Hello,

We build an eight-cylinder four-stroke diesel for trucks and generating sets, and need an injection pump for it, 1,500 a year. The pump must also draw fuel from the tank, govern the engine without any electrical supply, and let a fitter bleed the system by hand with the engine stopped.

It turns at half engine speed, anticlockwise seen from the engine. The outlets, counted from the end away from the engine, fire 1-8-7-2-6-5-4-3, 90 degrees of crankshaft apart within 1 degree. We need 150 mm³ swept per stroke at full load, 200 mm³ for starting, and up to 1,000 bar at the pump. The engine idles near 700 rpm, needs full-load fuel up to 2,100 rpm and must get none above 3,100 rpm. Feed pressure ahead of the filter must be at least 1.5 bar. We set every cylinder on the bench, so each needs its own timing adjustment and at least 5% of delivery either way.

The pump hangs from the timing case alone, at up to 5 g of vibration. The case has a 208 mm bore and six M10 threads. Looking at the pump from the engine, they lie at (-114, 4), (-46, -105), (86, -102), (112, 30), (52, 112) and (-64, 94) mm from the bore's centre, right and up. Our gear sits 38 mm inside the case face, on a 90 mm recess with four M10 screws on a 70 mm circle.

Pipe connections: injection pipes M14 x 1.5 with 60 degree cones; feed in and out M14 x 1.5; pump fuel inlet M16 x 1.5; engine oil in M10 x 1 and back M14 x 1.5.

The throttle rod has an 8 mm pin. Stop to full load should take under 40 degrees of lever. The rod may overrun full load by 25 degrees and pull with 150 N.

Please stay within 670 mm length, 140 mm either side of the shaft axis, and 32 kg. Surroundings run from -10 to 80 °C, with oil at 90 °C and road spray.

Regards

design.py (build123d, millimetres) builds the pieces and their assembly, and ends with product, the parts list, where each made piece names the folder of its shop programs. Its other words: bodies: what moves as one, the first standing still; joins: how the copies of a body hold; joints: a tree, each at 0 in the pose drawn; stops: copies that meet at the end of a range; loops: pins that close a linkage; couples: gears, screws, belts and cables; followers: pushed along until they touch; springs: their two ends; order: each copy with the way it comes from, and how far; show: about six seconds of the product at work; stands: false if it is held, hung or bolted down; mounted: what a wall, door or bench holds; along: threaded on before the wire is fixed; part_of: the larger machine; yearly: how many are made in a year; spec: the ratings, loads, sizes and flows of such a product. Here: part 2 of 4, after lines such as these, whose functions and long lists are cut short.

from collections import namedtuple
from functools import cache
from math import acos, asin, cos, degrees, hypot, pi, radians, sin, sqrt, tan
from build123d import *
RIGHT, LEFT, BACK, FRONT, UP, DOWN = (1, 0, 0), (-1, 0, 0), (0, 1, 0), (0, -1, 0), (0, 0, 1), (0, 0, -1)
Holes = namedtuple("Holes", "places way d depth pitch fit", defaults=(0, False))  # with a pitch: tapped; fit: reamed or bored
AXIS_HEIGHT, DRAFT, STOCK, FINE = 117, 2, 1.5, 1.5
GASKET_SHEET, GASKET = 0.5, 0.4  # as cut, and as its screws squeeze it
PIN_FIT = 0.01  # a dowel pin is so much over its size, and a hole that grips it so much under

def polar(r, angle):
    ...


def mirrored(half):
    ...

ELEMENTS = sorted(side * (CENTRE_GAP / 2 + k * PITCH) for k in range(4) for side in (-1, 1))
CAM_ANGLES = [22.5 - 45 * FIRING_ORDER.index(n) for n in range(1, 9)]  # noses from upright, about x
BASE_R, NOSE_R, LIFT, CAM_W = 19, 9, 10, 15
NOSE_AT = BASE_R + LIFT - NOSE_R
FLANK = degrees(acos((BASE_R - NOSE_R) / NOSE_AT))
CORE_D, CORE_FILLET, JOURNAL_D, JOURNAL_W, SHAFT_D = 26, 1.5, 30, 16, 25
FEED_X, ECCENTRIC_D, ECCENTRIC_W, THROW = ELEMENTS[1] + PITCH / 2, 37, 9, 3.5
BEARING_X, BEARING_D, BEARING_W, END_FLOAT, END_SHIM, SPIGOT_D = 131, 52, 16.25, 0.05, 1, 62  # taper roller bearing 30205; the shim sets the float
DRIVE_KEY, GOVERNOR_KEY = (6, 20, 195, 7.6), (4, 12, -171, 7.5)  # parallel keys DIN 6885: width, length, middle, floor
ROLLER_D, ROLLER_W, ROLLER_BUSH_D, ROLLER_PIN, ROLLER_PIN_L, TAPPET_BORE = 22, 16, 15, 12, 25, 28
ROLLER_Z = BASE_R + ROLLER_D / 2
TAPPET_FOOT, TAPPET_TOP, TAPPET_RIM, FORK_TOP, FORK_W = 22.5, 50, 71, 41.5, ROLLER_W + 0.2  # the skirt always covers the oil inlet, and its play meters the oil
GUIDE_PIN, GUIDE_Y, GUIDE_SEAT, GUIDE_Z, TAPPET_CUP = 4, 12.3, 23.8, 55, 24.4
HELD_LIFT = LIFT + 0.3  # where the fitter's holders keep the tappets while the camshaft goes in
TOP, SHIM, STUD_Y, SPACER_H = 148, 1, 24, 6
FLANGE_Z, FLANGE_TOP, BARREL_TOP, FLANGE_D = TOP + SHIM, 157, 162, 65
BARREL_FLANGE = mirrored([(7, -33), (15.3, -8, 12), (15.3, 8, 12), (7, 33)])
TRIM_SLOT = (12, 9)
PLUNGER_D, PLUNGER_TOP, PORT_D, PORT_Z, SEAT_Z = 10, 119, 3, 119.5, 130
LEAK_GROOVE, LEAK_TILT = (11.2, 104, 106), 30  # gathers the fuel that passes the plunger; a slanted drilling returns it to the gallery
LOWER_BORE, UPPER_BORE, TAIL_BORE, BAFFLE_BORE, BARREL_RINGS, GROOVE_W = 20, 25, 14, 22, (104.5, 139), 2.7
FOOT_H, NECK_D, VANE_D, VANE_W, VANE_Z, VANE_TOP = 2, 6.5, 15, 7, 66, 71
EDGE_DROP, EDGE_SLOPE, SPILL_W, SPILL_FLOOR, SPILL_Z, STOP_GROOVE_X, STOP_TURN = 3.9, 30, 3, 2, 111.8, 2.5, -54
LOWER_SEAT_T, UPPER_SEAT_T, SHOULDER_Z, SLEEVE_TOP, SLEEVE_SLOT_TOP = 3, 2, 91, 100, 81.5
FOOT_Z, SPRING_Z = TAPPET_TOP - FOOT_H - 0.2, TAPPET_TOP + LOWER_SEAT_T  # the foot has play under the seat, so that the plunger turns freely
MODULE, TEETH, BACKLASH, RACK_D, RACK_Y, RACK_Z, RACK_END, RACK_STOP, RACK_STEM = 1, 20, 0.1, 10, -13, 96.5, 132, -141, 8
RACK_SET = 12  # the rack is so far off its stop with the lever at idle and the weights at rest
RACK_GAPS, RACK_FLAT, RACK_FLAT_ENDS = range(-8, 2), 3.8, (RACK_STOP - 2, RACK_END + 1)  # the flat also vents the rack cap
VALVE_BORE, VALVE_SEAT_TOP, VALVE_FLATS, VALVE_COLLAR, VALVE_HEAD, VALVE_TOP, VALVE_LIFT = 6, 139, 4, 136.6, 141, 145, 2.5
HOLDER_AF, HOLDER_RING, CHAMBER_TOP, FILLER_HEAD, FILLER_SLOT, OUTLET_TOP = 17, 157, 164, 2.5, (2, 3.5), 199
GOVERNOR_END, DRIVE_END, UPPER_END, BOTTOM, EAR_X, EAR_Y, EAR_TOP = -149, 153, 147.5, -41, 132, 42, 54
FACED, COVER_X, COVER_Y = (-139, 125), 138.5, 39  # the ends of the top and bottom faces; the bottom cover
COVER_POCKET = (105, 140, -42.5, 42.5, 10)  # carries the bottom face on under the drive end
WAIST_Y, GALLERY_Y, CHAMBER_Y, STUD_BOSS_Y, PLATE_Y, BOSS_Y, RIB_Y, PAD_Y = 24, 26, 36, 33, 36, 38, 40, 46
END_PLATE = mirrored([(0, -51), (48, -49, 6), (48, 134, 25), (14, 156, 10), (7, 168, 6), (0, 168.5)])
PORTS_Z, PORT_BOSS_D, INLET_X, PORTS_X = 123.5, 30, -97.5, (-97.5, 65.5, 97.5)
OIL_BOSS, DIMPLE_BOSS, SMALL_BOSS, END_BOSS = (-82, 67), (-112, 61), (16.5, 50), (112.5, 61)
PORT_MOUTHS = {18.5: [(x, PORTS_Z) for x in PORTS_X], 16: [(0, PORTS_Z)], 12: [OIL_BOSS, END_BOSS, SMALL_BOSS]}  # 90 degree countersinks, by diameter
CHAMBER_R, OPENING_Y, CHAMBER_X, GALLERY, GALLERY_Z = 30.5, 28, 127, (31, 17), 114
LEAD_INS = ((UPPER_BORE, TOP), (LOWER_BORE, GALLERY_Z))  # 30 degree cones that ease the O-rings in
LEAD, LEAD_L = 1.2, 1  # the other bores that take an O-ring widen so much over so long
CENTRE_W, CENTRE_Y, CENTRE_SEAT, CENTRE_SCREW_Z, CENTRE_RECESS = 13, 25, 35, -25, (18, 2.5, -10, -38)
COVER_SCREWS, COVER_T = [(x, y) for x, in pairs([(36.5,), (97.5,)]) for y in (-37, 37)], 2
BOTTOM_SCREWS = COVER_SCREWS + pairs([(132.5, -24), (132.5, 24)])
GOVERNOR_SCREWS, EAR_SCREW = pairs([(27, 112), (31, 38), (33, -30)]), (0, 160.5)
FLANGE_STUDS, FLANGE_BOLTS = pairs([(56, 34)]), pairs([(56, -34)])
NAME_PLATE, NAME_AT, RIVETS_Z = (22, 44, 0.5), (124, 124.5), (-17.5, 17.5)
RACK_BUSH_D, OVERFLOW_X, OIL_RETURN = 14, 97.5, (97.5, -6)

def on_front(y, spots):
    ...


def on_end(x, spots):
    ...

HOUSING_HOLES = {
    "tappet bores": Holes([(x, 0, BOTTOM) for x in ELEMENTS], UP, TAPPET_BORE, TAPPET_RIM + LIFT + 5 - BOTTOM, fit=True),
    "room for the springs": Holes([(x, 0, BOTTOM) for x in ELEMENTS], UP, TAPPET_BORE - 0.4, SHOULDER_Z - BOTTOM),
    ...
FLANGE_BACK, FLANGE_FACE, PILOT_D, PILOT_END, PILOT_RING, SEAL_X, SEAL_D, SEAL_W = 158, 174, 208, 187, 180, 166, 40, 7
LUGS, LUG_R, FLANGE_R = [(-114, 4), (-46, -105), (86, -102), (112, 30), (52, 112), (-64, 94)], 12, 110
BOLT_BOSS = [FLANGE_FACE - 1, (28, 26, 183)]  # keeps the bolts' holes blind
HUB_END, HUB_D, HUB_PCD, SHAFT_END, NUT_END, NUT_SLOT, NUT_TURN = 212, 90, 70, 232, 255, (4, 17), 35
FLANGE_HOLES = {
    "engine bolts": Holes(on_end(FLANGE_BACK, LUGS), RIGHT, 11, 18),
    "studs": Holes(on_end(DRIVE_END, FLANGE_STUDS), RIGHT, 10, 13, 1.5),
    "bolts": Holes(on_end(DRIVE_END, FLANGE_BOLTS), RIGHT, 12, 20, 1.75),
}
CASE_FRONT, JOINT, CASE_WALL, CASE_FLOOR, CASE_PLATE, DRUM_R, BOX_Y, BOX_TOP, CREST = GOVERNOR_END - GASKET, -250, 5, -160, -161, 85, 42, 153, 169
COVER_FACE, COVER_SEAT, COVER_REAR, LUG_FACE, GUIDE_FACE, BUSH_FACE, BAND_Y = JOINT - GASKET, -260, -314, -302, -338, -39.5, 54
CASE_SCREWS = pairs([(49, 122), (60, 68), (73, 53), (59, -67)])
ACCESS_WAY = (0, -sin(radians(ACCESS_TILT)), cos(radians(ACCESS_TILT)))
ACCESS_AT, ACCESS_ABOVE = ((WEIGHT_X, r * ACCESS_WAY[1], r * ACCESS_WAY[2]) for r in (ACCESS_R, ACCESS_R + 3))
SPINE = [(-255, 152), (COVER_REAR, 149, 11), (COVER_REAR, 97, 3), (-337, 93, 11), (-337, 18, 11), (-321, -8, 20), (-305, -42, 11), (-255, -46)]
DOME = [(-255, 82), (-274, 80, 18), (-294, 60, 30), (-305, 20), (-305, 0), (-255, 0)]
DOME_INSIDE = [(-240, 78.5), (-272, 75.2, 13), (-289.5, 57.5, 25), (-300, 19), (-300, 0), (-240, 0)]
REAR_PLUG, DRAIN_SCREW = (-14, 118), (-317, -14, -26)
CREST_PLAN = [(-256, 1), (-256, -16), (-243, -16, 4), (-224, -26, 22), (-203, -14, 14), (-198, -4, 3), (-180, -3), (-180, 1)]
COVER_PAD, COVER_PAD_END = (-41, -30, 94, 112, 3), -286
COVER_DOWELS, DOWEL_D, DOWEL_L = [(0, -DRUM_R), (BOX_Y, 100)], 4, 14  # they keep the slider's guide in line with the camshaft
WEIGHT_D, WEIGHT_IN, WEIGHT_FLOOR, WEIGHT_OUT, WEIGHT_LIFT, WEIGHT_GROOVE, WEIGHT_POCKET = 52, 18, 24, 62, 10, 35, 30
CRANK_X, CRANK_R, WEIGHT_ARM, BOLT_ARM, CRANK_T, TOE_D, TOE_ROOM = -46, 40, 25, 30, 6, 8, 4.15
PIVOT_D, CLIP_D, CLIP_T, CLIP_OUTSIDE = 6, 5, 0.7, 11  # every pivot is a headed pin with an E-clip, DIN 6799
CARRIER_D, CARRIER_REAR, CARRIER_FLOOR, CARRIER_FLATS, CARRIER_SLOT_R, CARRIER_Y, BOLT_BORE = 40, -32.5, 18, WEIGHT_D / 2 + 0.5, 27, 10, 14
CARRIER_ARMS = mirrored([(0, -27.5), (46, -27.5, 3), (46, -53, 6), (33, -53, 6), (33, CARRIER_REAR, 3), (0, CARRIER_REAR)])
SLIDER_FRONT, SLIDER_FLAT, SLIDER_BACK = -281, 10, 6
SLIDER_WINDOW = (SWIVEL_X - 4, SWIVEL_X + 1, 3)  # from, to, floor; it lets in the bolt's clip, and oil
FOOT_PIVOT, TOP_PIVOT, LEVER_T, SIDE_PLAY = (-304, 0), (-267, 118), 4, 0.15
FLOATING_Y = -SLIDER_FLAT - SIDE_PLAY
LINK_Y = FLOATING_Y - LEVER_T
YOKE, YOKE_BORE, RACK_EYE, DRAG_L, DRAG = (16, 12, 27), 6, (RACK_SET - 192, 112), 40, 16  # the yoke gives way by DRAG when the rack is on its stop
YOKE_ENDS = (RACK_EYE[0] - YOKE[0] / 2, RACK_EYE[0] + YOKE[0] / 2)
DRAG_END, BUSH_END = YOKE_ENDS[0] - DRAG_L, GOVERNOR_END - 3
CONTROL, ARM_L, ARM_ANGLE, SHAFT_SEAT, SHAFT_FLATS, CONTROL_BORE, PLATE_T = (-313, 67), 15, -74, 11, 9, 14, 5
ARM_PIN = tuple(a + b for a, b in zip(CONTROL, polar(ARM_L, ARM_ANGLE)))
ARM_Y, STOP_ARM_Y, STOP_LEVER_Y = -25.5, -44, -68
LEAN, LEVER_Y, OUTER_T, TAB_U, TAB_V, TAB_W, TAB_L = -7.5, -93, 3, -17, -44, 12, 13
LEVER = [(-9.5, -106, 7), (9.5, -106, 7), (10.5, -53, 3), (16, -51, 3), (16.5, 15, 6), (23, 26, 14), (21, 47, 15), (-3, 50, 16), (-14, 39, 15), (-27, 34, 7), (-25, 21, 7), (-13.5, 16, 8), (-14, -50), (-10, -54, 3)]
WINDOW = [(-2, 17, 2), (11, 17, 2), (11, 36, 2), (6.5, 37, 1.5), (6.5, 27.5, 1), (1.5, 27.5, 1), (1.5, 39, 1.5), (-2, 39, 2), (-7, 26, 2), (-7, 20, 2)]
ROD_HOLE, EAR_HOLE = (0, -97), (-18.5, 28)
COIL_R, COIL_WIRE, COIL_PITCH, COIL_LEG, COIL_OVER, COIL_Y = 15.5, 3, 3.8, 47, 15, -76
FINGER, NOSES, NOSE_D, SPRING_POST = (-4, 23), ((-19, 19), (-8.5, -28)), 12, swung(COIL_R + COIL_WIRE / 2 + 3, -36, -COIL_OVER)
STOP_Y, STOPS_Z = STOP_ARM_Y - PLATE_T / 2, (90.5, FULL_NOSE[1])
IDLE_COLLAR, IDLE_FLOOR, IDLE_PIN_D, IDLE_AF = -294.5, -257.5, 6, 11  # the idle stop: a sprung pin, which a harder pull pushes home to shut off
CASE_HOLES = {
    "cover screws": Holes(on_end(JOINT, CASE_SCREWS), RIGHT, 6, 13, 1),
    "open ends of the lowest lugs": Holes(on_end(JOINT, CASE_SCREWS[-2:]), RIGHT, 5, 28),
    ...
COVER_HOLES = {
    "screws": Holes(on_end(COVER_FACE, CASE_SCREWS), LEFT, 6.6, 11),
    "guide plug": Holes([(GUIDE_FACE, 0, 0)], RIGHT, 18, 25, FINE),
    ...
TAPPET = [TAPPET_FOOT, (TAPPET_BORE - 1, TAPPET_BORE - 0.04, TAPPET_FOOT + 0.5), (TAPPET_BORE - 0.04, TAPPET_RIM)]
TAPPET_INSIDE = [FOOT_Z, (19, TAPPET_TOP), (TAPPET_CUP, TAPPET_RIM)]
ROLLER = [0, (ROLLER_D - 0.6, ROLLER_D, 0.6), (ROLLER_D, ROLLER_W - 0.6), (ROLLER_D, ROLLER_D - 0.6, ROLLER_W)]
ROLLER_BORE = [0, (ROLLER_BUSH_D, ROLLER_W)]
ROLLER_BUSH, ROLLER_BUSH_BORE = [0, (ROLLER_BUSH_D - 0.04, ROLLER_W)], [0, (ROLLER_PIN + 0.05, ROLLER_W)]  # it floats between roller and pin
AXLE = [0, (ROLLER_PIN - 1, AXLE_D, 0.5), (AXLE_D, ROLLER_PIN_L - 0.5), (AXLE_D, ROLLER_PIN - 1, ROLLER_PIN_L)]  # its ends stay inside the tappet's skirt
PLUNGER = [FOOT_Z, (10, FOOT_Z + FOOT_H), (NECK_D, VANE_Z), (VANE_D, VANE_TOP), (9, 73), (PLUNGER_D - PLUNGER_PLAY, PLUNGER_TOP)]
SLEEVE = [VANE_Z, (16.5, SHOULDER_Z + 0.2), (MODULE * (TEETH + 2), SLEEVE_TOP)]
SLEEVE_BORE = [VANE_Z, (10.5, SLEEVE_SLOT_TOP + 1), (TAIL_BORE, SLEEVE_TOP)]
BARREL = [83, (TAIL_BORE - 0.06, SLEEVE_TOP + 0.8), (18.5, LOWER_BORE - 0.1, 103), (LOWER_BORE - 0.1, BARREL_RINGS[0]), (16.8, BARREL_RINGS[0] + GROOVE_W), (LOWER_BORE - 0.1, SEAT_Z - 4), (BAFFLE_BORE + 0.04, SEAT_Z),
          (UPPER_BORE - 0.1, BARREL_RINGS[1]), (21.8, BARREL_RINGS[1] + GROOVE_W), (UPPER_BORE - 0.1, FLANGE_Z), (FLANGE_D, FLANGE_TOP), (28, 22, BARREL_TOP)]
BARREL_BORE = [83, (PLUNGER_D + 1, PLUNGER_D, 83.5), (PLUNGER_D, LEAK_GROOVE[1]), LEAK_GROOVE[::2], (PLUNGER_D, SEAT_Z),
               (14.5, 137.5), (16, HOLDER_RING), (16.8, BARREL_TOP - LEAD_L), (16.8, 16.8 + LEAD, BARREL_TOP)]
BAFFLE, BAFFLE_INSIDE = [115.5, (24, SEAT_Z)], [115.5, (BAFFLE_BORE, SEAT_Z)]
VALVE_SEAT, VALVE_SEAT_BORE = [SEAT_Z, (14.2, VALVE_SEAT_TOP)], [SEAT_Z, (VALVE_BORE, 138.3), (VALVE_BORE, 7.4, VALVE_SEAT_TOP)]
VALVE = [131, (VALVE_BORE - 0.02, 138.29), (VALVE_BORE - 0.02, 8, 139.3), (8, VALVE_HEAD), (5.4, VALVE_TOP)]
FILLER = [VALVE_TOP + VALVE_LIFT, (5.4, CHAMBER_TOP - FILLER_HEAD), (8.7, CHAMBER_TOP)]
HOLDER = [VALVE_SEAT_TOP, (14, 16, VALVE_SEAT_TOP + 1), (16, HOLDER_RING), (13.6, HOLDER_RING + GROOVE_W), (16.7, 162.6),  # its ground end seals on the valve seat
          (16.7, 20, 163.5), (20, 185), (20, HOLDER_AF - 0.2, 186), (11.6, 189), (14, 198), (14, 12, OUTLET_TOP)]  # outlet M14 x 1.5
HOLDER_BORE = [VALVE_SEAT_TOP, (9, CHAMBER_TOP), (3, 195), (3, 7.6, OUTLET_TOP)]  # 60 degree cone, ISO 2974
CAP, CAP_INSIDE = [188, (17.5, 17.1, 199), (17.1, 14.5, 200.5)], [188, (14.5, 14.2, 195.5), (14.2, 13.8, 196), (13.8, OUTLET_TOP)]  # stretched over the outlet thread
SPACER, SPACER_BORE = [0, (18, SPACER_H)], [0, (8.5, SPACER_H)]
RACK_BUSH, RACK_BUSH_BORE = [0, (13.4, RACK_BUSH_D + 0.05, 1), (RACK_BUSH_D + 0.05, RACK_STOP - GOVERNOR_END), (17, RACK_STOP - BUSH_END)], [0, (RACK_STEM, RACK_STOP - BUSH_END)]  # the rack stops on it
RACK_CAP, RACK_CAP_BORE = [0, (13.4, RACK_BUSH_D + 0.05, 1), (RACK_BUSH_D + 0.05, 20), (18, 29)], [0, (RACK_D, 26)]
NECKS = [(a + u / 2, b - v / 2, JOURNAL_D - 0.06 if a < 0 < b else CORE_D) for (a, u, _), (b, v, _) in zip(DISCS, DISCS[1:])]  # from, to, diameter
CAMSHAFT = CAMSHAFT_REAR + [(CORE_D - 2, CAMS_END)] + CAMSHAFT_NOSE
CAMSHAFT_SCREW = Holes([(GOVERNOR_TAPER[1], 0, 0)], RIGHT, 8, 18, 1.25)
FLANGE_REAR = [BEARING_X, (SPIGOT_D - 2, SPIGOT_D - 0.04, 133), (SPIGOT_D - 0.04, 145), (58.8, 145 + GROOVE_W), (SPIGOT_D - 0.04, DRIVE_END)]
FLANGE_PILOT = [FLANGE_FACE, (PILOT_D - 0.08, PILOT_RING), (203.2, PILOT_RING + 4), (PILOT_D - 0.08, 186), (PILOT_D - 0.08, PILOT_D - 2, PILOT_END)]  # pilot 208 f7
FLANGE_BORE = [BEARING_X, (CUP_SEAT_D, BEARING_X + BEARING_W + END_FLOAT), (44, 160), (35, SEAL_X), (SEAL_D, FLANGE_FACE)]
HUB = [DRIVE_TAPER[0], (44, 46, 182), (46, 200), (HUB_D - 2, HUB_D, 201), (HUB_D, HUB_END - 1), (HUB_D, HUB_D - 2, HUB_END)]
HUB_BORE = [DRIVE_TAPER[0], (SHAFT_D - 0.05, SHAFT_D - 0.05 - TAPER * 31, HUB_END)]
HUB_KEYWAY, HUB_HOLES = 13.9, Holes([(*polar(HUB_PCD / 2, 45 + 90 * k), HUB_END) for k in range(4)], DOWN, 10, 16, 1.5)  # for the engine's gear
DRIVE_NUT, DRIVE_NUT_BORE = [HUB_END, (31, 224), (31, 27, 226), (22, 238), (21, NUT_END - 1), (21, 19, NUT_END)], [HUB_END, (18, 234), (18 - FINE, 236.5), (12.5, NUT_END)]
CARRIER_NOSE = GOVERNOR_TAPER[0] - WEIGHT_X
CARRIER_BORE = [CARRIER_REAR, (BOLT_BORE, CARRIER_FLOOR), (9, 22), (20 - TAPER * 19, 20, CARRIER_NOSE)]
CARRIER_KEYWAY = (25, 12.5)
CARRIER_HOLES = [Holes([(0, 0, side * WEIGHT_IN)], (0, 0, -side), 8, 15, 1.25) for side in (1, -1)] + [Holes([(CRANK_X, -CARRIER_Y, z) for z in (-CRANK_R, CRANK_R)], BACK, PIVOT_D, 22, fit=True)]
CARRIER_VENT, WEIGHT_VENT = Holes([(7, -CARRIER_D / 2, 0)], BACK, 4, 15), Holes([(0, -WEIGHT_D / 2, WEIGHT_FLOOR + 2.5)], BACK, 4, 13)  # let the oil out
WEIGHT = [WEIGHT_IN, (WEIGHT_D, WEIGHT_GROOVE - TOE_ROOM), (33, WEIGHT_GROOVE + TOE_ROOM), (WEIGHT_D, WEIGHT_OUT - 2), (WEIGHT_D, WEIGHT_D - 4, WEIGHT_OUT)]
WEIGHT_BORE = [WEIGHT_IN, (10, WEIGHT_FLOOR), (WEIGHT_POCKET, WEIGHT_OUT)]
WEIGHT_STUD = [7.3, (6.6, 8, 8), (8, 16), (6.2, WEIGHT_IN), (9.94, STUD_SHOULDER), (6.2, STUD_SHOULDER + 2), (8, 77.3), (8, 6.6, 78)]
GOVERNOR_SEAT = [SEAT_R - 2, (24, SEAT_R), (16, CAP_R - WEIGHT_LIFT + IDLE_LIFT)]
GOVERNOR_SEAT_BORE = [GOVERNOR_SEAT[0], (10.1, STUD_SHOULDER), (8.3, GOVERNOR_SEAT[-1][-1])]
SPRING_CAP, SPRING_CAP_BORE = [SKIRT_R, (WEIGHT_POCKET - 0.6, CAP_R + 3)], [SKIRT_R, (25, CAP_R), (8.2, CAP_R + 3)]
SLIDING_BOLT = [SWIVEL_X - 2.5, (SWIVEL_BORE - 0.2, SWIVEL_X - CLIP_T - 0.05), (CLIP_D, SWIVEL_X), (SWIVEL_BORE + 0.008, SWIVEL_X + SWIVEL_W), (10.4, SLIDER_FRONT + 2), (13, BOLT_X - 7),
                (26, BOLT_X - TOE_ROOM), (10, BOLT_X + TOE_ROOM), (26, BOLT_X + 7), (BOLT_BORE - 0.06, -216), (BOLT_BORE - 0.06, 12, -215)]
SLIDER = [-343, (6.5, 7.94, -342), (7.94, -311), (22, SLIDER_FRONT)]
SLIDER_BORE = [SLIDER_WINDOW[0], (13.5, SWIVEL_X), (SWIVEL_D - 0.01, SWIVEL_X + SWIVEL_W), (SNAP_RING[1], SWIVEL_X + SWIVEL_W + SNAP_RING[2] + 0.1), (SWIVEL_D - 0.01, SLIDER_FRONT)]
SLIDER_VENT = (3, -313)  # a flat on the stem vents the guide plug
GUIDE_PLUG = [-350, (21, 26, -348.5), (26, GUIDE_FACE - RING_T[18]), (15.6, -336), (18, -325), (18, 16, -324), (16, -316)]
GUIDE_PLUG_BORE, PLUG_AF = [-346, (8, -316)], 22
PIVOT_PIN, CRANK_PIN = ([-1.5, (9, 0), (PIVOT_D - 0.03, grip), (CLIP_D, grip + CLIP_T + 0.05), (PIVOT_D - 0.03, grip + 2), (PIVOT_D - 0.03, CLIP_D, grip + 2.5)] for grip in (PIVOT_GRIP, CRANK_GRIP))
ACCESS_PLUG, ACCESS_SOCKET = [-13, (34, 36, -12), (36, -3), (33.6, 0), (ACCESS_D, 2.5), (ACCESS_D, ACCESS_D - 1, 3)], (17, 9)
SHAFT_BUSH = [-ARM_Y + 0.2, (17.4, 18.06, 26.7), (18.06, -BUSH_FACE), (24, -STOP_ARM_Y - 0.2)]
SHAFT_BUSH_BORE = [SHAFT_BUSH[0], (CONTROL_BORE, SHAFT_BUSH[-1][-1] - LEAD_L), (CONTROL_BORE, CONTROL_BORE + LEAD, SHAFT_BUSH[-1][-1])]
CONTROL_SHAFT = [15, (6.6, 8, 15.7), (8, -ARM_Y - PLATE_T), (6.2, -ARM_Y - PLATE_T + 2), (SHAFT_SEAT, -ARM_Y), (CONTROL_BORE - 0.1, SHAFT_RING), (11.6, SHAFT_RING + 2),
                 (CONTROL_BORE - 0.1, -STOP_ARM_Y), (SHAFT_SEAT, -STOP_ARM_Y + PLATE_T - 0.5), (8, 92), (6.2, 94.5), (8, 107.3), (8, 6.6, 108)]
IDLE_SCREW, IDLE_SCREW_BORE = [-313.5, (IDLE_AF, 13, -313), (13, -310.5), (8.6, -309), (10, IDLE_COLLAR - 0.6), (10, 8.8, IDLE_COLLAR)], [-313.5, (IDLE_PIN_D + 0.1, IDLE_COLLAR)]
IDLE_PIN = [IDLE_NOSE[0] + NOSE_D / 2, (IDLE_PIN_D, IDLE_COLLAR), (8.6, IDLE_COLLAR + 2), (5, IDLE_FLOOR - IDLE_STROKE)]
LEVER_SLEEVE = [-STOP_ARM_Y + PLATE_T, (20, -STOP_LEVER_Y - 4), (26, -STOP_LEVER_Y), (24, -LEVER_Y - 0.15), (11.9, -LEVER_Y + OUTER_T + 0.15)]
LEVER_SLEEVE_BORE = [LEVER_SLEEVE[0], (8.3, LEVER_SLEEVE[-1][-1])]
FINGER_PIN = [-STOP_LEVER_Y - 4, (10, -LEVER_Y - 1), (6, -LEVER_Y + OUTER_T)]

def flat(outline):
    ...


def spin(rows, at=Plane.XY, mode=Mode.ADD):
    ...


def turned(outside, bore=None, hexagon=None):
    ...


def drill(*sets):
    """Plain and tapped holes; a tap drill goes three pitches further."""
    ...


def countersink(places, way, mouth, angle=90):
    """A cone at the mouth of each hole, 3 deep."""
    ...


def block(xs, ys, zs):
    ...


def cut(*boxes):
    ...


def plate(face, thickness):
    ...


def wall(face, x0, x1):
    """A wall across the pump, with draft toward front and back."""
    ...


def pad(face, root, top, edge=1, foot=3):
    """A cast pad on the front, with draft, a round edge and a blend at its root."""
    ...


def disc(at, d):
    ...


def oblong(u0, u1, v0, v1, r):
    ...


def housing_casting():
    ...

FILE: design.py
@cache
def housing_core():
    """Cam chamber, rough bores, rack tunnel and fuel gallery."""
    with BuildPart() as part:
        extrude(Plane.YZ * (disc((0, 0), 2 * CHAMBER_R).rotate(Axis.Z, -90) + flat(mirrored([(OPENING_Y, -60), (OPENING_Y, 0)]))), CHAMBER_X, both=True)
        cut(*(((-CENTRE_W / 2, CENTRE_W / 2), (side * (CENTRE_Y - STOCK), side * 40), (-61, -15)) for side in (-1, 1)))
        spin([-175, (SPIGOT_D - 4, 180)], Plane.YZ)
        for x in ELEMENTS:
            spin([20, (21, SLEEVE_TOP - 1), (16, PORTS_Z), (21, 170)], Plane((x, 0, 0)))
        extrude(Plane.YZ * oblong(-GALLERY[0] / 2, GALLERY[0] / 2, GALLERY_Z, GALLERY_Z + GALLERY[1], 5), CHAMBER_X + 2, both=True)
        extrude(Plane.YZ * oblong(RACK_Y - 13, RACK_Y + 6.5, RACK_Z - 14, RACK_Z + 7, 7), CHAMBER_X + 2, both=True)
    return part.part


SPOT_FACES = [Holes(on_front(PAD_Y, spots), BACK, d, PAD_Y - BOSS_Y) for spots, d in (([(x, PORTS_Z) for x in (0, *PORTS_X)], 31), ([OIL_BOSS, END_BOSS], 27), ([SMALL_BOSS], 20))]
SPOT_FACES += [Holes([(0, -RIB_Y, CENTRE_SCREW_Z)], BACK, 15, RIB_Y - CENTRE_SEAT)]
REAR_SPOT_FACES = [Holes([(x, seat + deep, z) for x, z in spots], FRONT, d, deep) for spots, d, seat, deep in (
    ([(OVERFLOW_X, PORTS_Z)], 31, BOSS_Y, 2), ([OIL_RETURN], 25, PAD_Y, 2), ([(0, CENTRE_SCREW_Z)], 15, CENTRE_SEAT, 5), ([(x, GUIDE_Z) for x in ELEMENTS], 14, GUIDE_SEAT, 8))]


def make_housing():
    wide, tall, sides = (-80, 80), (-60, 180), (-1, 1)
    with BuildPart() as part:
        add(housing_casting())
        add(housing_core(), mode=Mode.SUBTRACT)
        cut(((FACED[0], 160), wide, (TOP, 160)), (FACED, wide, (-60, BOTTOM)), ((-160, GOVERNOR_END), wide, tall), ((DRIVE_END, 160), wide, tall), ((UPPER_END, 160), wide, (EAR_TOP, 160)),
            *(((EAR_X - 6, EAR_X), (side * EAR_Y, side * 80), (-60, EAR_TOP)) for side in sides), ((-8, 8), (-CENTRE_Y, CENTRE_Y), (-60, -14)),
            *(((x - 34, x + 34), (-PAD_Y - 2, -PAD_Y), (-40, 48)) for x in (FEED_X, -FEED_X)))
        extrude(Plane.XY.offset(BOTTOM) * oblong(*COVER_POCKET), -15, mode=Mode.SUBTRACT)
        drill(*SPOT_FACES, *REAR_SPOT_FACES, *HOUSING_HOLES.values())
        add([Pos(x, 0, z) * turned([-1.2, (d, d + 3.46, 1.8)]) for d, z in LEAD_INS for x in ELEMENTS], mode=Mode.SUBTRACT)
        countersink([(DRIVE_END, 0, 0)], LEFT, SPIGOT_D + LEAD, 60)
        for mouth, spots in PORT_MOUTHS.items():
            countersink(on_front(BOSS_Y, spots), BACK, mouth)
    return part.part


def bottom_outline():
    with BuildSketch() as sketch:
        RectangleRounded(2 * COVER_X, 2 * COVER_Y, 9)
        with Locations(*COVER_SCREWS):
            Circle(7)
        with Locations(*BOTTOM_SCREWS):
            Circle(3.3, mode=Mode.SUBTRACT)
    return sketch.sketch.face()


def make_bottom_cover():
    return plate(bottom_outline(), COVER_T)


def make_bottom_gasket():
    return plate(bottom_outline() - oblong(-CHAMBER_X, CHAMBER_X, -OPENING_Y, OPENING_Y, 4), GASKET_SHEET)


def make_name_plate():
    with BuildPart() as part:
        with BuildSketch():
            RectangleRounded(*NAME_PLATE[:2], 1)
            with Locations(*((0, z) for z in RIVETS_Z)):
                Circle(1.1, mode=Mode.SUBTRACT)
        extrude(amount=NAME_PLATE[2])
    return part.part


CENTRE_BEARING = mirrored([(CENTRE_Y - 0.05, -33), (CENTRE_Y - 0.05, -15), (20, -2)])
CENTRE_HOLES = [Holes([(side * CENTRE_Y, CENTRE_SCREW_Z, JOURNAL_W / 2)], (-side, 0, 0), 6, 21.6, 1) for side in (-1, 1)]
CENTRE_SEATS = [h._replace(d=8, depth=10, pitch=0, fit=True) for h in CENTRE_HOLES]  # for the shoulders of the screws, which take the load


def make_centre_bearing():
    with BuildPart() as part:
        with BuildSketch():
            add(flat(CENTRE_BEARING))
            Circle(JOURNAL_D / 2, mode=Mode.SUBTRACT)
        extrude(amount=JOURNAL_W)
        drill(*CENTRE_HOLES, *CENTRE_SEATS)
    return part.part


def cam_outline():
    """Tangent cam with its nose up."""
    with BuildSketch() as sketch:
        with BuildLine():
            base = CenterArc((0, 0), BASE_R, 90 + FLANK, 360 - 2 * FLANK)
            nose = CenterArc((0, NOSE_AT), NOSE_R, 90 - FLANK, 2 * FLANK)
            Line(base @ 1, nose @ 0)
            Line(nose @ 1, base @ 0)
        make_face()
    return sketch.sketch.face()


def make_camshaft():
    with BuildPart() as part:
        spin(CAMSHAFT, Plane.YZ)
        for x0, x1, d in NECKS:
            revolve(flat([(x0, 0), (x1, 0), (x1, d / 2 + CORE_FILLET), (x0, d / 2 + CORE_FILLET)]) - oblong(x0, x1, d / 2, d, CORE_FILLET), Axis.X)
        for x, angle in zip(ELEMENTS, CAM_ANGLES):
            extrude(Plane.YZ.offset(x) * cam_outline().rotate(Axis.Z, angle), CAM_W / 2, both=True)
        extrude(Plane.YZ.offset(FEED_X) * disc((THROW, 0), ECCENTRIC_D), ECCENTRIC_W / 2, both=True)
        for width, length, x, floor in (DRIVE_KEY, GOVERNOR_KEY):
            with BuildSketch(Plane((x, 0, floor))):
                SlotOverall(length, width)
            extrude(amount=6, mode=Mode.SUBTRACT)
        drill(CAMSHAFT_SCREW)
    return part.part

def flange_outline():
    with BuildSketch() as sketch:
        add(flat(LUGS))
        offset(amount=LUG_R)
        Circle(FLANGE_R)
    return sketch.sketch.face()


@cache
def flange_casting():
    with BuildPart() as part:
        extrude(Plane.YZ.offset(FLANGE_BACK) * flange_outline(), FLANGE_FACE + 2 - FLANGE_BACK, taper=DRAFT)
        spin([BEARING_X - 2, (SPIGOT_D + 4, SPIGOT_D + 6, DRIVE_END - 2), (160, 166, FLANGE_BACK), (PILOT_D - 10, FLANGE_FACE), (PILOT_D + 6, PILOT_D + 4, PILOT_END + 2)], Plane.YZ)
        spin([FLANGE_FACE, (180, 188, PILOT_END + 2)], Plane.YZ, Mode.SUBTRACT)
        for place in on_end(0, FLANGE_BOLTS):
            spin(BOLT_BOSS, Plane(place, z_dir=RIGHT))
    return part.part


def make_flange():
    with BuildPart() as part:
        add(flange_casting())
        spin(FLANGE_REAR + [(300, FLANGE_FACE)] + FLANGE_PILOT[1:], Plane.YZ, Mode.INTERSECT)
        spin(FLANGE_BORE, Plane.YZ, Mode.SUBTRACT)
        drill(*FLANGE_HOLES.values())
    return part.part


def make_hub():
    with BuildPart() as part:
        add(turned(HUB, HUB_BORE))
        cut(((0, HUB_KEYWAY), (-DRIVE_KEY[0] / 2, DRIVE_KEY[0] / 2), (HUB[0], HUB_END)))
        drill(HUB_HOLES)
    return part.part


def make_drive_nut():
    with BuildPart() as part:
        add(turned(DRIVE_NUT, DRIVE_NUT_BORE))
        cut(((-20, 20), (-NUT_SLOT[0] / 2, NUT_SLOT[0] / 2), (NUT_END - NUT_SLOT[1], NUT_END)))
    return part.part


# Pumping element
TAPPET_HOLE = Holes([(-TAPPET_BORE / 2, 0, ROLLER_Z)], RIGHT, ROLLER_PIN, TAPPET_BORE + 1, fit=True)
TAPPET_DRAIN = Holes([(0, -7.2, FORK_TOP)], UP, 4, FOOT_Z + 1 - FORK_TOP)  # drains the spring's room onto the roller
HOLDER_HOLE = Holes([(0, GUIDE_Y, GUIDE_Z - HELD_LIFT)], FRONT, GUIDE_PIN, 4)  # for the eccentric tip of a holder, which is put through the guide screw's hole
GUIDE_GROOVE = (GUIDE_PIN + 0.2, GUIDE_Y - 0.3, GUIDE_Z + 1)  # width, floor, and the centre of its closed end
SEAT_TAB, SEAT_SLOT = (3.8, 13.5), (4.2, 11.5)  # width and reach of the lower seat's tab; width and floor of its slot, on the side that takes no thrust


def make_tappet():
    width, floor, end = GUIDE_GROOVE
    with BuildPart() as part:
        add(turned(TAPPET, TAPPET_INSIDE))
        cut(((-FORK_W / 2, FORK_W / 2), (-15, 15), (TAPPET_FOOT, FORK_TOP)))
        with BuildSketch(Plane.XZ.offset(-floor)):
            SlotCenterPoint((0, FORK_TOP), (0, end), width)
        extrude(amount=-3, mode=Mode.SUBTRACT)
        with BuildSketch(Plane.YZ.offset(-SEAT_SLOT[1])):
            SlotCenterPoint((0, TAPPET_RIM), (0, TAPPET_TOP), SEAT_SLOT[0])
        extrude(amount=-3, mode=Mode.SUBTRACT)
        drill(TAPPET_HOLE, TAPPET_DRAIN, HOLDER_HOLE)
    return part.part


def make_roller():
    return turned(ROLLER, ROLLER_BORE)


def make_roller_bush():
    return turned(ROLLER_BUSH, ROLLER_BUSH_BORE)


def make_roller_pin():
    return turned(AXLE)


def spill_line(x):
    """Height of the middle of the slanted spill groove, whose upper side is the control edge."""
    return PLUNGER_TOP - EDGE_DROP - SPILL_W / 2 / cos(radians(EDGE_SLOPE)) + x * tan(radians(EDGE_SLOPE))


SPILL_CORNER = (SPILL_Z - spill_line(0)) / tan(radians(EDGE_SLOPE))  # where a level groove leaves the slanted one; it keeps the port open to the top of the stroke


def make_plunger():
    with BuildPart() as part:
        spin(PLUNGER)
        cut(*(((-8, 8), (side * VANE_W / 2, side * 8), (VANE_Z - 0.5, VANE_TOP + 0.5)) for side in (-1, 1)))
        for turn in (0, 180):  # a control edge and a stop groove for each port
            with BuildSketch(Plane.XZ.rotated((0, 0, turn)).offset(SPILL_FLOOR)):
                with Locations((0, spill_line(0))):
                    Rectangle(16, SPILL_W, rotation=EDGE_SLOPE)
                SlotCenterPoint((4, SPILL_Z), (SPILL_CORNER, SPILL_Z), SPILL_W)
                with Locations((STOP_GROOVE_X + SPILL_W / 2, SPILL_Z)):
                    Rectangle(SPILL_W, 10, align=(Align.CENTER, Align.MIN))
            extrude(amount=4, mode=Mode.SUBTRACT)
    return part.part


def gear_outline():
    pitch_r, pressure = MODULE * TEETH / 2, radians(20)
    base_r, root_r = pitch_r * cos(pressure), pitch_r - 1.25 * MODULE
    involute = lambda a: tan(a) - a
    half = lambda r: degrees((pi * MODULE / 2 - BACKLASH) / 2 / pitch_r + involute(pressure) - involute(acos(min(base_r / r, 1))))
    with BuildSketch() as sketch:
        with BuildLine():
            for a in range(0, 360, 360 // TEETH):
                flanks = [ThreePointArc(*(polar(r, a + side * half(r)) for r in (base_r, pitch_r, pitch_r + MODULE))) for side in (-1, 1)]
                Line(flanks[0] @ 1, flanks[1] @ 1)
                after = a + 360 / TEETH - half(base_r)
                Polyline(flanks[1] @ 0, polar(root_r, a + half(base_r) + 1), polar(root_r, after - 1), polar(base_r, after))
        make_face()
    return sketch.sketch.face()


def make_control_sleeve():
    with BuildPart() as part:
        spin(SLEEVE[:2])
        extrude(Plane.XY.offset(SLEEVE[1][1]) * gear_outline(), SLEEVE_TOP - SLEEVE[1][1], dir=UP)
        spin(SLEEVE_BORE, mode=Mode.SUBTRACT)
        cut(((-9, 9), (-VANE_W / 2 - 0.05, VANE_W / 2 + 0.05), (VANE_Z, SLEEVE_SLOT_TOP)))
    return part.part


RACK_TAIL = DRAG_END - RACK_SET  # the rack's own sizes hold for it on its stop
RACK = [RACK_TAIL - 8.5, (4, 5, RACK_TAIL - 8), (5, RACK_TAIL - 1.5), (3.8, RACK_TAIL), (YOKE_BORE - 0.06, YOKE_ENDS[1] - RACK_SET), (RACK_STEM - 0.1, RACK_STOP), (RACK_D - 0.1, RACK_END - 0.5), (RACK_D - 0.1, 8.9, RACK_END)]
RACK_PITCH_Y = -MODULE * TEETH / 2 - RACK_Y


def make_rack():
    root, slope = pi * MODULE / 4 - 1.25 * MODULE * tan(radians(20)), tan(radians(20))
    with BuildPart() as part:
        spin(RACK, Plane.YZ)
        cut((RACK_FLAT_ENDS, (RACK_FLAT, 6), (-6, 6)))
        with BuildSketch():
            with Locations(*((x + k * pi * MODULE, RACK_PITCH_Y - 1.25 * MODULE) for x in ELEMENTS for k in RACK_GAPS)):
                Polygon((-root, 0), (root, 0), (root + 2.5 * slope, 2.5), (-root - 2.5 * slope, 2.5), align=None)
        extrude(amount=6, both=True, mode=Mode.SUBTRACT)
    return part.part


YOKE_FOOT, YOKE_STEP = -YOKE[1] / 2, 7
YOKE_HOLES = [Holes([(-YOKE[0] / 2, 0, 0)], RIGHT, YOKE_BORE, YOKE[0] + 1, fit=True), Holes([(0, LINK_Y - RACK_Y, RACK_EYE[1] - RACK_Z)], BACK, PIVOT_D, LEVER_T + 1, fit=True)]


def make_rack_yoke():
    with BuildPart() as part:
        with Locations((0, 0, YOKE_FOOT)):
            Box(*YOKE, align=(Align.CENTER, Align.CENTER, Align.MIN))
        cut(*(((-9, 9), sides, (YOKE_STEP, YOKE[2])) for sides in ((-7, LINK_Y - RACK_Y), (FLOATING_Y - RACK_Y, 7))))
        drill(*YOKE_HOLES)
    return part.part


BARREL_PORTS = Holes([(0, -10, PORT_Z)], BACK, PORT_D, 20)
LEAK_RETURN = Holes([(11, 0, 114.8)], (-sin(radians(LEAK_TILT)), 0, -cos(radians(LEAK_TILT))), 1.5, 11.6)


def barrel_outline():
    with BuildSketch() as sketch:
        add(flat(BARREL_FLANGE))
        Circle(FLANGE_D / 2, mode=Mode.INTERSECT)
    return sketch.sketch.face()


def make_barrel():
    with BuildPart() as part:
        add(turned(BARREL, BARREL_BORE))
        extrude(barrel_outline(), BARREL_TOP, dir=UP, mode=Mode.INTERSECT)
        with BuildSketch():
            with Locations((0, -STUD_Y), (0, STUD_Y)):
                SlotOverall(*TRIM_SLOT)
        extrude(amount=BARREL_TOP, mode=Mode.SUBTRACT)
        drill(BARREL_PORTS, LEAK_RETURN)
    return part.part


def make_shim():
    return plate(barrel_outline() - [disc((0, 0), UPPER_BORE + 0.4), disc((0, -STUD_Y), 9), disc((0, STUD_Y), 9)], SHIM)


def make_upper_seat():
    return plate(disc((0, 0), TAPPET_BORE - 0.8) - disc((0, 0), 17.2), UPPER_SEAT_T)


def make_lower_seat():
    with BuildPart() as part:
        with BuildSketch():
            Circle(TAPPET_CUP / 2 - 0.2)
            add(oblong(-SEAT_TAB[1], -5, -SEAT_TAB[0] / 2, SEAT_TAB[0] / 2, 0.8))
            SlotCenterPoint((0, -10), (0, 0), NECK_D + 0.3, mode=Mode.SUBTRACT)
        extrude(amount=LOWER_SEAT_T)
    return part.part


def make_baffle():
    return turned(BAFFLE, BAFFLE_INSIDE)


def make_valve_seat():
    return turned(VALVE_SEAT, VALVE_SEAT_BORE)


def make_delivery_valve():
    with BuildPart() as part:
        spin(VALVE)
        cut(*(((-4, 4), (side * VALVE_FLATS / 2, side * 4), (VALVE[0], VALVE_COLLAR)) for side in (-1, 1)))
    return part.part


def make_filler():
    with BuildPart() as part:
        spin(FILLER)
        cut(((-5, 5), (-FILLER_SLOT[0] / 2, FILLER_SLOT[0] / 2), (CHAMBER_TOP - FILLER_SLOT[1], CHAMBER_TOP)))
    return part.part


def make_holder():
    return turned(HOLDER, HOLDER_BORE, HOLDER_AF)


def make_cap():
    return turned(CAP, CAP_INSIDE)


def make_spacer():
    return turned(SPACER, SPACER_BORE)


def make_rack_bush():
    return turned(RACK_BUSH, RACK_BUSH_BORE)


def make_rack_cap():
    return turned(RACK_CAP, RACK_CAP_BORE)


def make_spring(sizes):
    wire, outside, _, _, length = sizes
    return turned([0, (outside, length)], [0, (outside - 2 * wire, length)])


# Governor
def case_outline(grow):
    """Drum and box of the governor, across the pump."""
    y, top = BOX_Y + grow, BOX_TOP + grow
    with BuildSketch() as sketch:
        add(disc((0, 0), 2 * (DRUM_R + grow)).rotate(Axis.Z, 90))
        add(flat(mirrored([(y, 0), (y, top - 2, 16 + grow), (0, top)])))
        fillet([v for v in sketch.vertices() if 50 < v.Y < 90], 12 - grow)
    return sketch.sketch.face()


def joint_outline():
    with BuildSketch() as sketch:
        add(case_outline(5))
        with Locations(*CASE_SCREWS):
            Circle(7)
    return sketch.sketch.face()


def drum(r, x0, x1, edge):
    revolve(flat([(x0, 0), (x0, r), (x1 - 3, r, edge), (x1, 0)]), Axis.X)


@cache
def case_casting():
    with BuildPart() as part:
        drum(DRUM_R, JOINT + 2, -150.5, 13)
        extrude(Plane.YZ.offset(JOINT + 2) * (case_outline(0) & block((-BOX_Y, BOX_Y), (40, 200), (-1, 1))), 92)
        add([wall(case_outline(5), JOINT - 4.5, -239), wall(flat(END_PLATE), CASE_PLATE, CASE_FRONT + 2 * STOCK)])
        add(wall(disc((0, 0), SPIGOT_D + 4), CASE_FLOOR + 5, STOCK + 1 - BEARING_X))
        crest = pad(flat([(JOINT - 2, 148), (-185, 148), (-208, CREST, 25), (JOINT - 2, CREST)]), 0.3, 26, edge=0, foot=0) & plate(flat(CREST_PLAN), CREST + 5)
        lugs = [pad(oblong(JOINT - 2, -224, z - 6.5, z + 6.5, 6), 40, 7 - y, edge=5, foot=0) for y, z in CASE_SCREWS if y < 0]
        for shape in (crest, *lugs):
            add([shape, shape.mirror(Plane.XZ)])
        boss = flat([(-42, 34), (-42, -20), (-22, -20, 4), (-12, -29, 16), (28, -29, 27), (28, 34)])
        extrude(Plane(ACCESS_AT, x_dir=RIGHT, z_dir=ACCESS_WAY) * boss, -20, taper=-3 * DRAFT)
        add(wall(flat([(-38, 74), (-66, 69, 4), (-73, 60, 4), (-62, 50), (-38, 50)]), -190, -153))
    return part.part


@cache
def case_core():
    with BuildPart() as part:
        drum(DRUM_R - CASE_WALL, JOINT - 30, CASE_FLOOR + 3, 8)
        extrude(Plane.YZ.offset(JOINT - 30) * (case_outline(-CASE_WALL) & block((-BOX_Y - 6, BOX_Y + 6), (40, 200), (-1, 1))), 100)
        extrude(Plane.YZ.offset(-200) * flat(mirrored([(BOX_Y - CASE_WALL, 0), (BOX_Y - CASE_WALL, BOX_TOP - 7, 11), (0, BOX_TOP - CASE_WALL)])), 200 + CASE_FLOOR)
        cut(((CASE_FLOOR, -150), (-90, 90), (-90, 90)))
        spin([-170, (44, -110)], Plane.YZ)
    return part.part


def make_governor_housing():
    with BuildPart() as part:
        add(case_casting())
        add(case_core(), mode=Mode.SUBTRACT)
        spin([JOINT, (400, CASE_FRONT), (SPIGOT_D - 0.04, -BEARING_X)], Plane.YZ, Mode.INTERSECT)
        drill(*CASE_HOLES.values())
    return part.part

def spine(inset):
    """The upright back of the cover, less a wall."""
    with BuildPart() as part:
        with BuildSketch(Plane.XZ):
            add(flat([(x + 20 * (x == SPINE[0][0]), *rest) for x, *rest in SPINE]))
            if inset:
                offset(amount=-inset)
        extrude(amount=40, both=True)
        extrude(flat([(-230, inset - 39), (-340, inset - 35), (-340, 35 - inset), (-230, 39 - inset)]), 200, both=True, mode=Mode.INTERSECT)
        fillet([e for f in part.faces() if abs(f.normal_at().Y) > 0.9 for e in f.edges() if e.center().X < -250], 8 - inset)
    return part.part


@cache
def cover_casting():
    with BuildPart() as part:
        revolve(flat(DOME), Axis.X)
        add(spine(0))
        cut(((COVER_FACE, -200), (-90, 90), (-90, 170)))
        extrude(Plane.YZ.offset(COVER_FACE + STOCK) * case_outline(5), -9, taper=DRAFT)
        back = lambda face, x: extrude(Plane.YZ.offset(x) * face, COVER_FACE + STOCK - x, taper=-DRAFT)
        for at in CASE_SCREWS:
            back(disc(at, 13.5), COVER_SEAT)
        back(oblong(-16, 16, 140, CREST - 1.5, 3), -289)
        extrude(Plane.XZ * flat([(-285, 145), (-285, CREST - 3), (-290, CREST - 3), (-310, 145)]), 3, both=True)
        back(oblong(BUSH_FACE - 1, -30, CONTROL[1] - 22, CONTROL[1] + 15, 2), CONTROL[0] - 14)
        back(oblong(*COVER_PAD), COVER_PAD_END)
        for z, low, high in zip(STOPS_Z, (10, 17), (8, 8)):
            back(oblong(-BAND_Y, -30, z - low, z + high, 2), LUG_FACE)
        for at, d, length in (((GUIDE_FACE - 1, 0, 0), 27, 26), ((COVER_REAR - 2, *REAR_PLUG), 26, 4), ((DRAIN_SCREW[0] - 1, *DRAIN_SCREW[1:]), 14, 10)):
            spin([0, (d, d + length / 12, length)], Plane(at, z_dir=RIGHT))
        add(cover_room(), mode=Mode.SUBTRACT)
    return part.part


def cover_room():
    with BuildPart() as part:
        revolve(flat(DOME_INSIDE), Axis.X)
        add(spine(CASE_WALL))
        for (x, y, z), d in (((-316, 0, 0), 26), ((-305.5, *REAR_PLUG), 26), ((-281, STOP_Y, STOPS_Z[1]), 12)):  # the last keeps the stop screw's hole blind
            spin([0, (d, d + 2, 20)], Plane((x, y, z), z_dir=LEFT), Mode.SUBTRACT)
        extrude(Plane.YZ.offset(CONTROL[0] + 12) * oblong(-40, -27, CONTROL[1] - 13, CONTROL[1] + 13, 3), -34, taper=-DRAFT, mode=Mode.SUBTRACT)
    return part.part


COVER_SEATS = [Holes([(x - 2, y, z)], RIGHT, d, 2) for (x, y, z), d in ((COVER_HOLES[k].places[0], d) for k, d in (("guide plug", 28), ("rear plug", 28), ("drain screw", 15)))]


def make_governor_cover():
    with BuildPart() as part:
        add(cover_casting())
        cut(((COVER_FACE, -240), (-100, 100), (-100, 180)))
        drill(*COVER_SEATS, *COVER_HOLES.values())
    return part.part


def make_case_gasket():
    holes = [disc((0, 0), SPIGOT_D + 0.5), disc((RACK_Y, RACK_Z), 20), *(disc(at, 6.6) for at in GOVERNOR_SCREWS + [EAR_SCREW])]
    return plate(flat(END_PLATE) - holes, GASKET_SHEET)


def make_cover_gasket():
    return plate(joint_outline() - [case_outline(-CASE_WALL), *(disc(at, 6.6) for at in CASE_SCREWS), *(disc(at, DOWEL_D + 0.4) for at in COVER_DOWELS)], GASKET_SHEET)


def make_access_plug():
    with BuildPart() as part:
        spin(ACCESS_PLUG)
        with BuildSketch(Plane.XY.offset(ACCESS_PLUG[-1][-1])):
            RegularPolygon(ACCESS_SOCKET[0] / 2, 6, major_radius=False)
        extrude(amount=-ACCESS_SOCKET[1], mode=Mode.SUBTRACT)
    return part.part


def carrier_casting():
    with BuildPart() as part:
        spin([CARRIER_REAR, (CARRIER_D, CARRIER_NOSE)], Plane.YZ)
        extrude(Plane.XZ * flat([(x, z, *r) for z, x, *r in CARRIER_ARMS if z]), CARRIER_Y, both=True)
    return part.part


def make_carrier():
    with BuildPart() as part:
        add(carrier_casting())
        spin(CARRIER_BORE, Plane.YZ, Mode.SUBTRACT)
        for side in (-1, 1):
            cut(((-CARRIER_FLATS, CARRIER_FLATS), (-20, 20), (side * WEIGHT_IN, side * 21)), ((-60, -24), (-CRANK_T / 2 - 0.15, CRANK_T / 2 + 0.15), (side * CARRIER_SLOT_R, side * 50)))
        with BuildSketch(Plane.YZ.offset(CARRIER_KEYWAY[0])):
            SlotCenterPoint((0, 5), (0, CARRIER_KEYWAY[1] + 1 - GOVERNOR_KEY[0] / 2), GOVERNOR_KEY[0])
        extrude(amount=20, mode=Mode.SUBTRACT)
        drill(*CARRIER_HOLES, CARRIER_VENT)
    return part.part


def make_flyweight():
    with BuildPart() as part:
        add(turned(WEIGHT, WEIGHT_BORE))
        drill(WEIGHT_VENT)
    return part.part


def make_governor_seat():
    return turned(GOVERNOR_SEAT, GOVERNOR_SEAT_BORE)


def make_weight_stud():
    return turned(WEIGHT_STUD)


def make_spring_cap():
    return turned(SPRING_CAP, SPRING_CAP_BORE)


def make_bell_crank():
    with BuildPart() as part:
        with BuildSketch():
            Circle(7)
            for length, angle in ((WEIGHT_ARM, 0), (BOLT_ARM, -90)):
                add(flat([(0, -5.5), (length, -2.2), (length, 2.2), (0, 5.5)]).rotate(Axis.Z, angle))
                add(disc(polar(length, angle), TOE_D))
            Circle(PIVOT_D / 2, mode=Mode.SUBTRACT)
        extrude(amount=CRANK_T)
    return part.part


def make_sliding_bolt():
    return turned(SLIDING_BOLT)


SLIDER_HOLE = Holes([(0, -SLIDER_FLAT, FOOT_PIVOT[0])], BACK, PIVOT_D, SLIDER_FLAT + SLIDER_BACK + 1, fit=True)


def make_slider():
    with BuildPart() as part:
        add(turned(SLIDER, SLIDER_BORE))
        cut(((-12, 12), (-12, -SLIDER_FLAT), (-312, SLIDER_FRONT)), ((-5, 5), (-5, -SLIDER_VENT[0]), (SLIDER[0], SLIDER_VENT[1])))
        cut(((-12, 12), (SLIDER_BACK, 12), (-312, SLIDER_WINDOW[1])), ((-12, 12), (SLIDER_WINDOW[2], 12), SLIDER_WINDOW[:2]))
        drill(SLIDER_HOLE)
    return part.part


def make_guide_plug():
    return turned(GUIDE_PLUG, GUIDE_PLUG_BORE, PLUG_AF)


def lever_slot():
    return Pos(ARM_PIN[0], ARM_PIN[1] + 1) * SlotCenterToCenter(16, 6.1, rotation=90).face()


def make_floating_lever():
    x, z = ARM_PIN
    path, slot = [FOOT_PIVOT, (x, z - 10), (x, z + 12), (TOP_PIVOT[0] - 16, 86), TOP_PIVOT], lever_slot()
    with BuildPart() as part:
        with BuildSketch():
            with BuildLine():
                Polyline(*path)
                offset(amount=7)
            make_face()
            add([slot, disc(FOOT_PIVOT, PIVOT_D), disc(TOP_PIVOT, PIVOT_D)], mode=Mode.SUBTRACT)
        extrude(amount=LEVER_T)
    return part.part


LINK_L = hypot(RACK_EYE[0] - TOP_PIVOT[0], RACK_EYE[1] - TOP_PIVOT[1])


def make_link():
    with BuildPart() as part:
        with BuildSketch():
            SlotCenterPoint((LINK_L / 2, 0), (0, 0), 14)
            add([disc((u, 0), PIVOT_D) for u in (0, LINK_L)], mode=Mode.SUBTRACT)
        extrude(amount=LEVER_T)
    return part.part


def make_pivot_pin():
    return turned(PIVOT_PIN)


def make_crank_pin():
    return turned(CRANK_PIN)


def keyed_hole():
    with BuildSketch() as sketch:
        Circle(SHAFT_SEAT / 2 + 0.1)
        Rectangle(SHAFT_FLATS + 0.25, 14, mode=Mode.INTERSECT)
    return sketch.sketch.face()


def make_control_arm():
    with BuildPart() as part:
        with BuildSketch():
            SlotCenterPoint(polar(ARM_L / 2, ARM_ANGLE - LEAN), (0, 0), 20)
            add([keyed_hole(), disc(polar(ARM_L, ARM_ANGLE - LEAN), 6 - PIN_FIT)], mode=Mode.SUBTRACT)
        extrude(amount=PLATE_T)
    return part.part


def make_stop_arm():
    """Its noses meet the idle pin and the stop screw, behind the levers."""
    with BuildPart() as part:
        with BuildSketch():
            Circle(14.5)
            for u, v in NOSES:
                SlotCenterPoint((u / 2, v / 2), (u, v), 8)
                add(disc((u, v), NOSE_D))
            add(keyed_hole(), mode=Mode.SUBTRACT)
        extrude(amount=PLATE_T)
    return part.part


def make_idle_screw():
    return turned(IDLE_SCREW, IDLE_SCREW_BORE, IDLE_AF)


def make_idle_pin():
    return turned(IDLE_PIN)


def make_stop_lever():
    with BuildPart() as part:
        with BuildSketch():
            add(flat([(-7, 25.5), (-14, -14), SPRING_POST, (10, 14), (-1, 25.5)]))
            offset(amount=8)
            add([disc((0, 0), 24.3), disc(FINGER, 10.3), disc(SPRING_POST, 6 - PIN_FIT)], mode=Mode.SUBTRACT)
        extrude(amount=PLATE_T)
    return part.part


def make_finger_pin():
    return turned(FINGER_PIN)


SHAFT_FLAT_ENDS = [(CONTROL_SHAFT[0], -ARM_Y), (-STOP_ARM_Y, -STOP_ARM_Y + PLATE_T)]


def make_control_shaft():
    with BuildPart() as part:
        spin(CONTROL_SHAFT)
        cut(*(((side * SHAFT_FLATS / 2, side * 7), (-7, 7), ends) for side in (-1, 1) for ends in SHAFT_FLAT_ENDS))
    return part.part


def make_shaft_bush():
    return turned(SHAFT_BUSH, SHAFT_BUSH_BORE)


def make_lever_sleeve():
    return turned(LEVER_SLEEVE, LEVER_SLEEVE_BORE)


def lever_outline():
    return flat(LEVER) - [flat(WINDOW), disc((0, 0), 12.3), disc(ROD_HOLE, 9), disc(EAR_HOLE, 4.5)]


def make_control_lever():
    with BuildPart() as part:
        extrude(lever_outline(), OUTER_T, dir=UP)
        root = TAB_U + OUTER_T + 1
        tab = [(root, 0), (root, OUTER_T), (TAB_U - OUTER_T, OUTER_T, 2 * OUTER_T), (TAB_U - OUTER_T, -TAB_L), (TAB_U, -TAB_L), (TAB_U, 0, OUTER_T)]
        extrude(Plane.XZ.offset(-TAB_V) * flat(tab), TAB_W / 2, both=True)
    return part.part


COIL_TURNS = 3.5 + COIL_OVER / 360


def coil_path():
    coil = Edge.make_helix(COIL_PITCH, COIL_PITCH * COIL_TURNS, COIL_R).rotate(Axis.Z, -COIL_OVER)
    first, last = (Vector(*polar(COIL_LEG, angle)) for angle in (90 - COIL_OVER, 270))
    return [Edge.make_line(coil @ 0 - first, coil @ 0), coil, Edge.make_line(coil @ 1, coil @ 1 + last)]


def make_torsion_spring():
    with BuildPart() as part:
        first, coil, last = coil_path()
        with BuildSketch(Plane(coil @ 0, z_dir=coil % 0)):
            Circle(COIL_WIRE / 2)
        sweep(path=coil, is_frenet=True)
        for end, way in zip(part.faces().filter_by(GeomType.PLANE).sort_by(Axis.Z), (-(first % 0), last % 0)):
            extrude(end, COIL_LEG, dir=way)
    return part.part
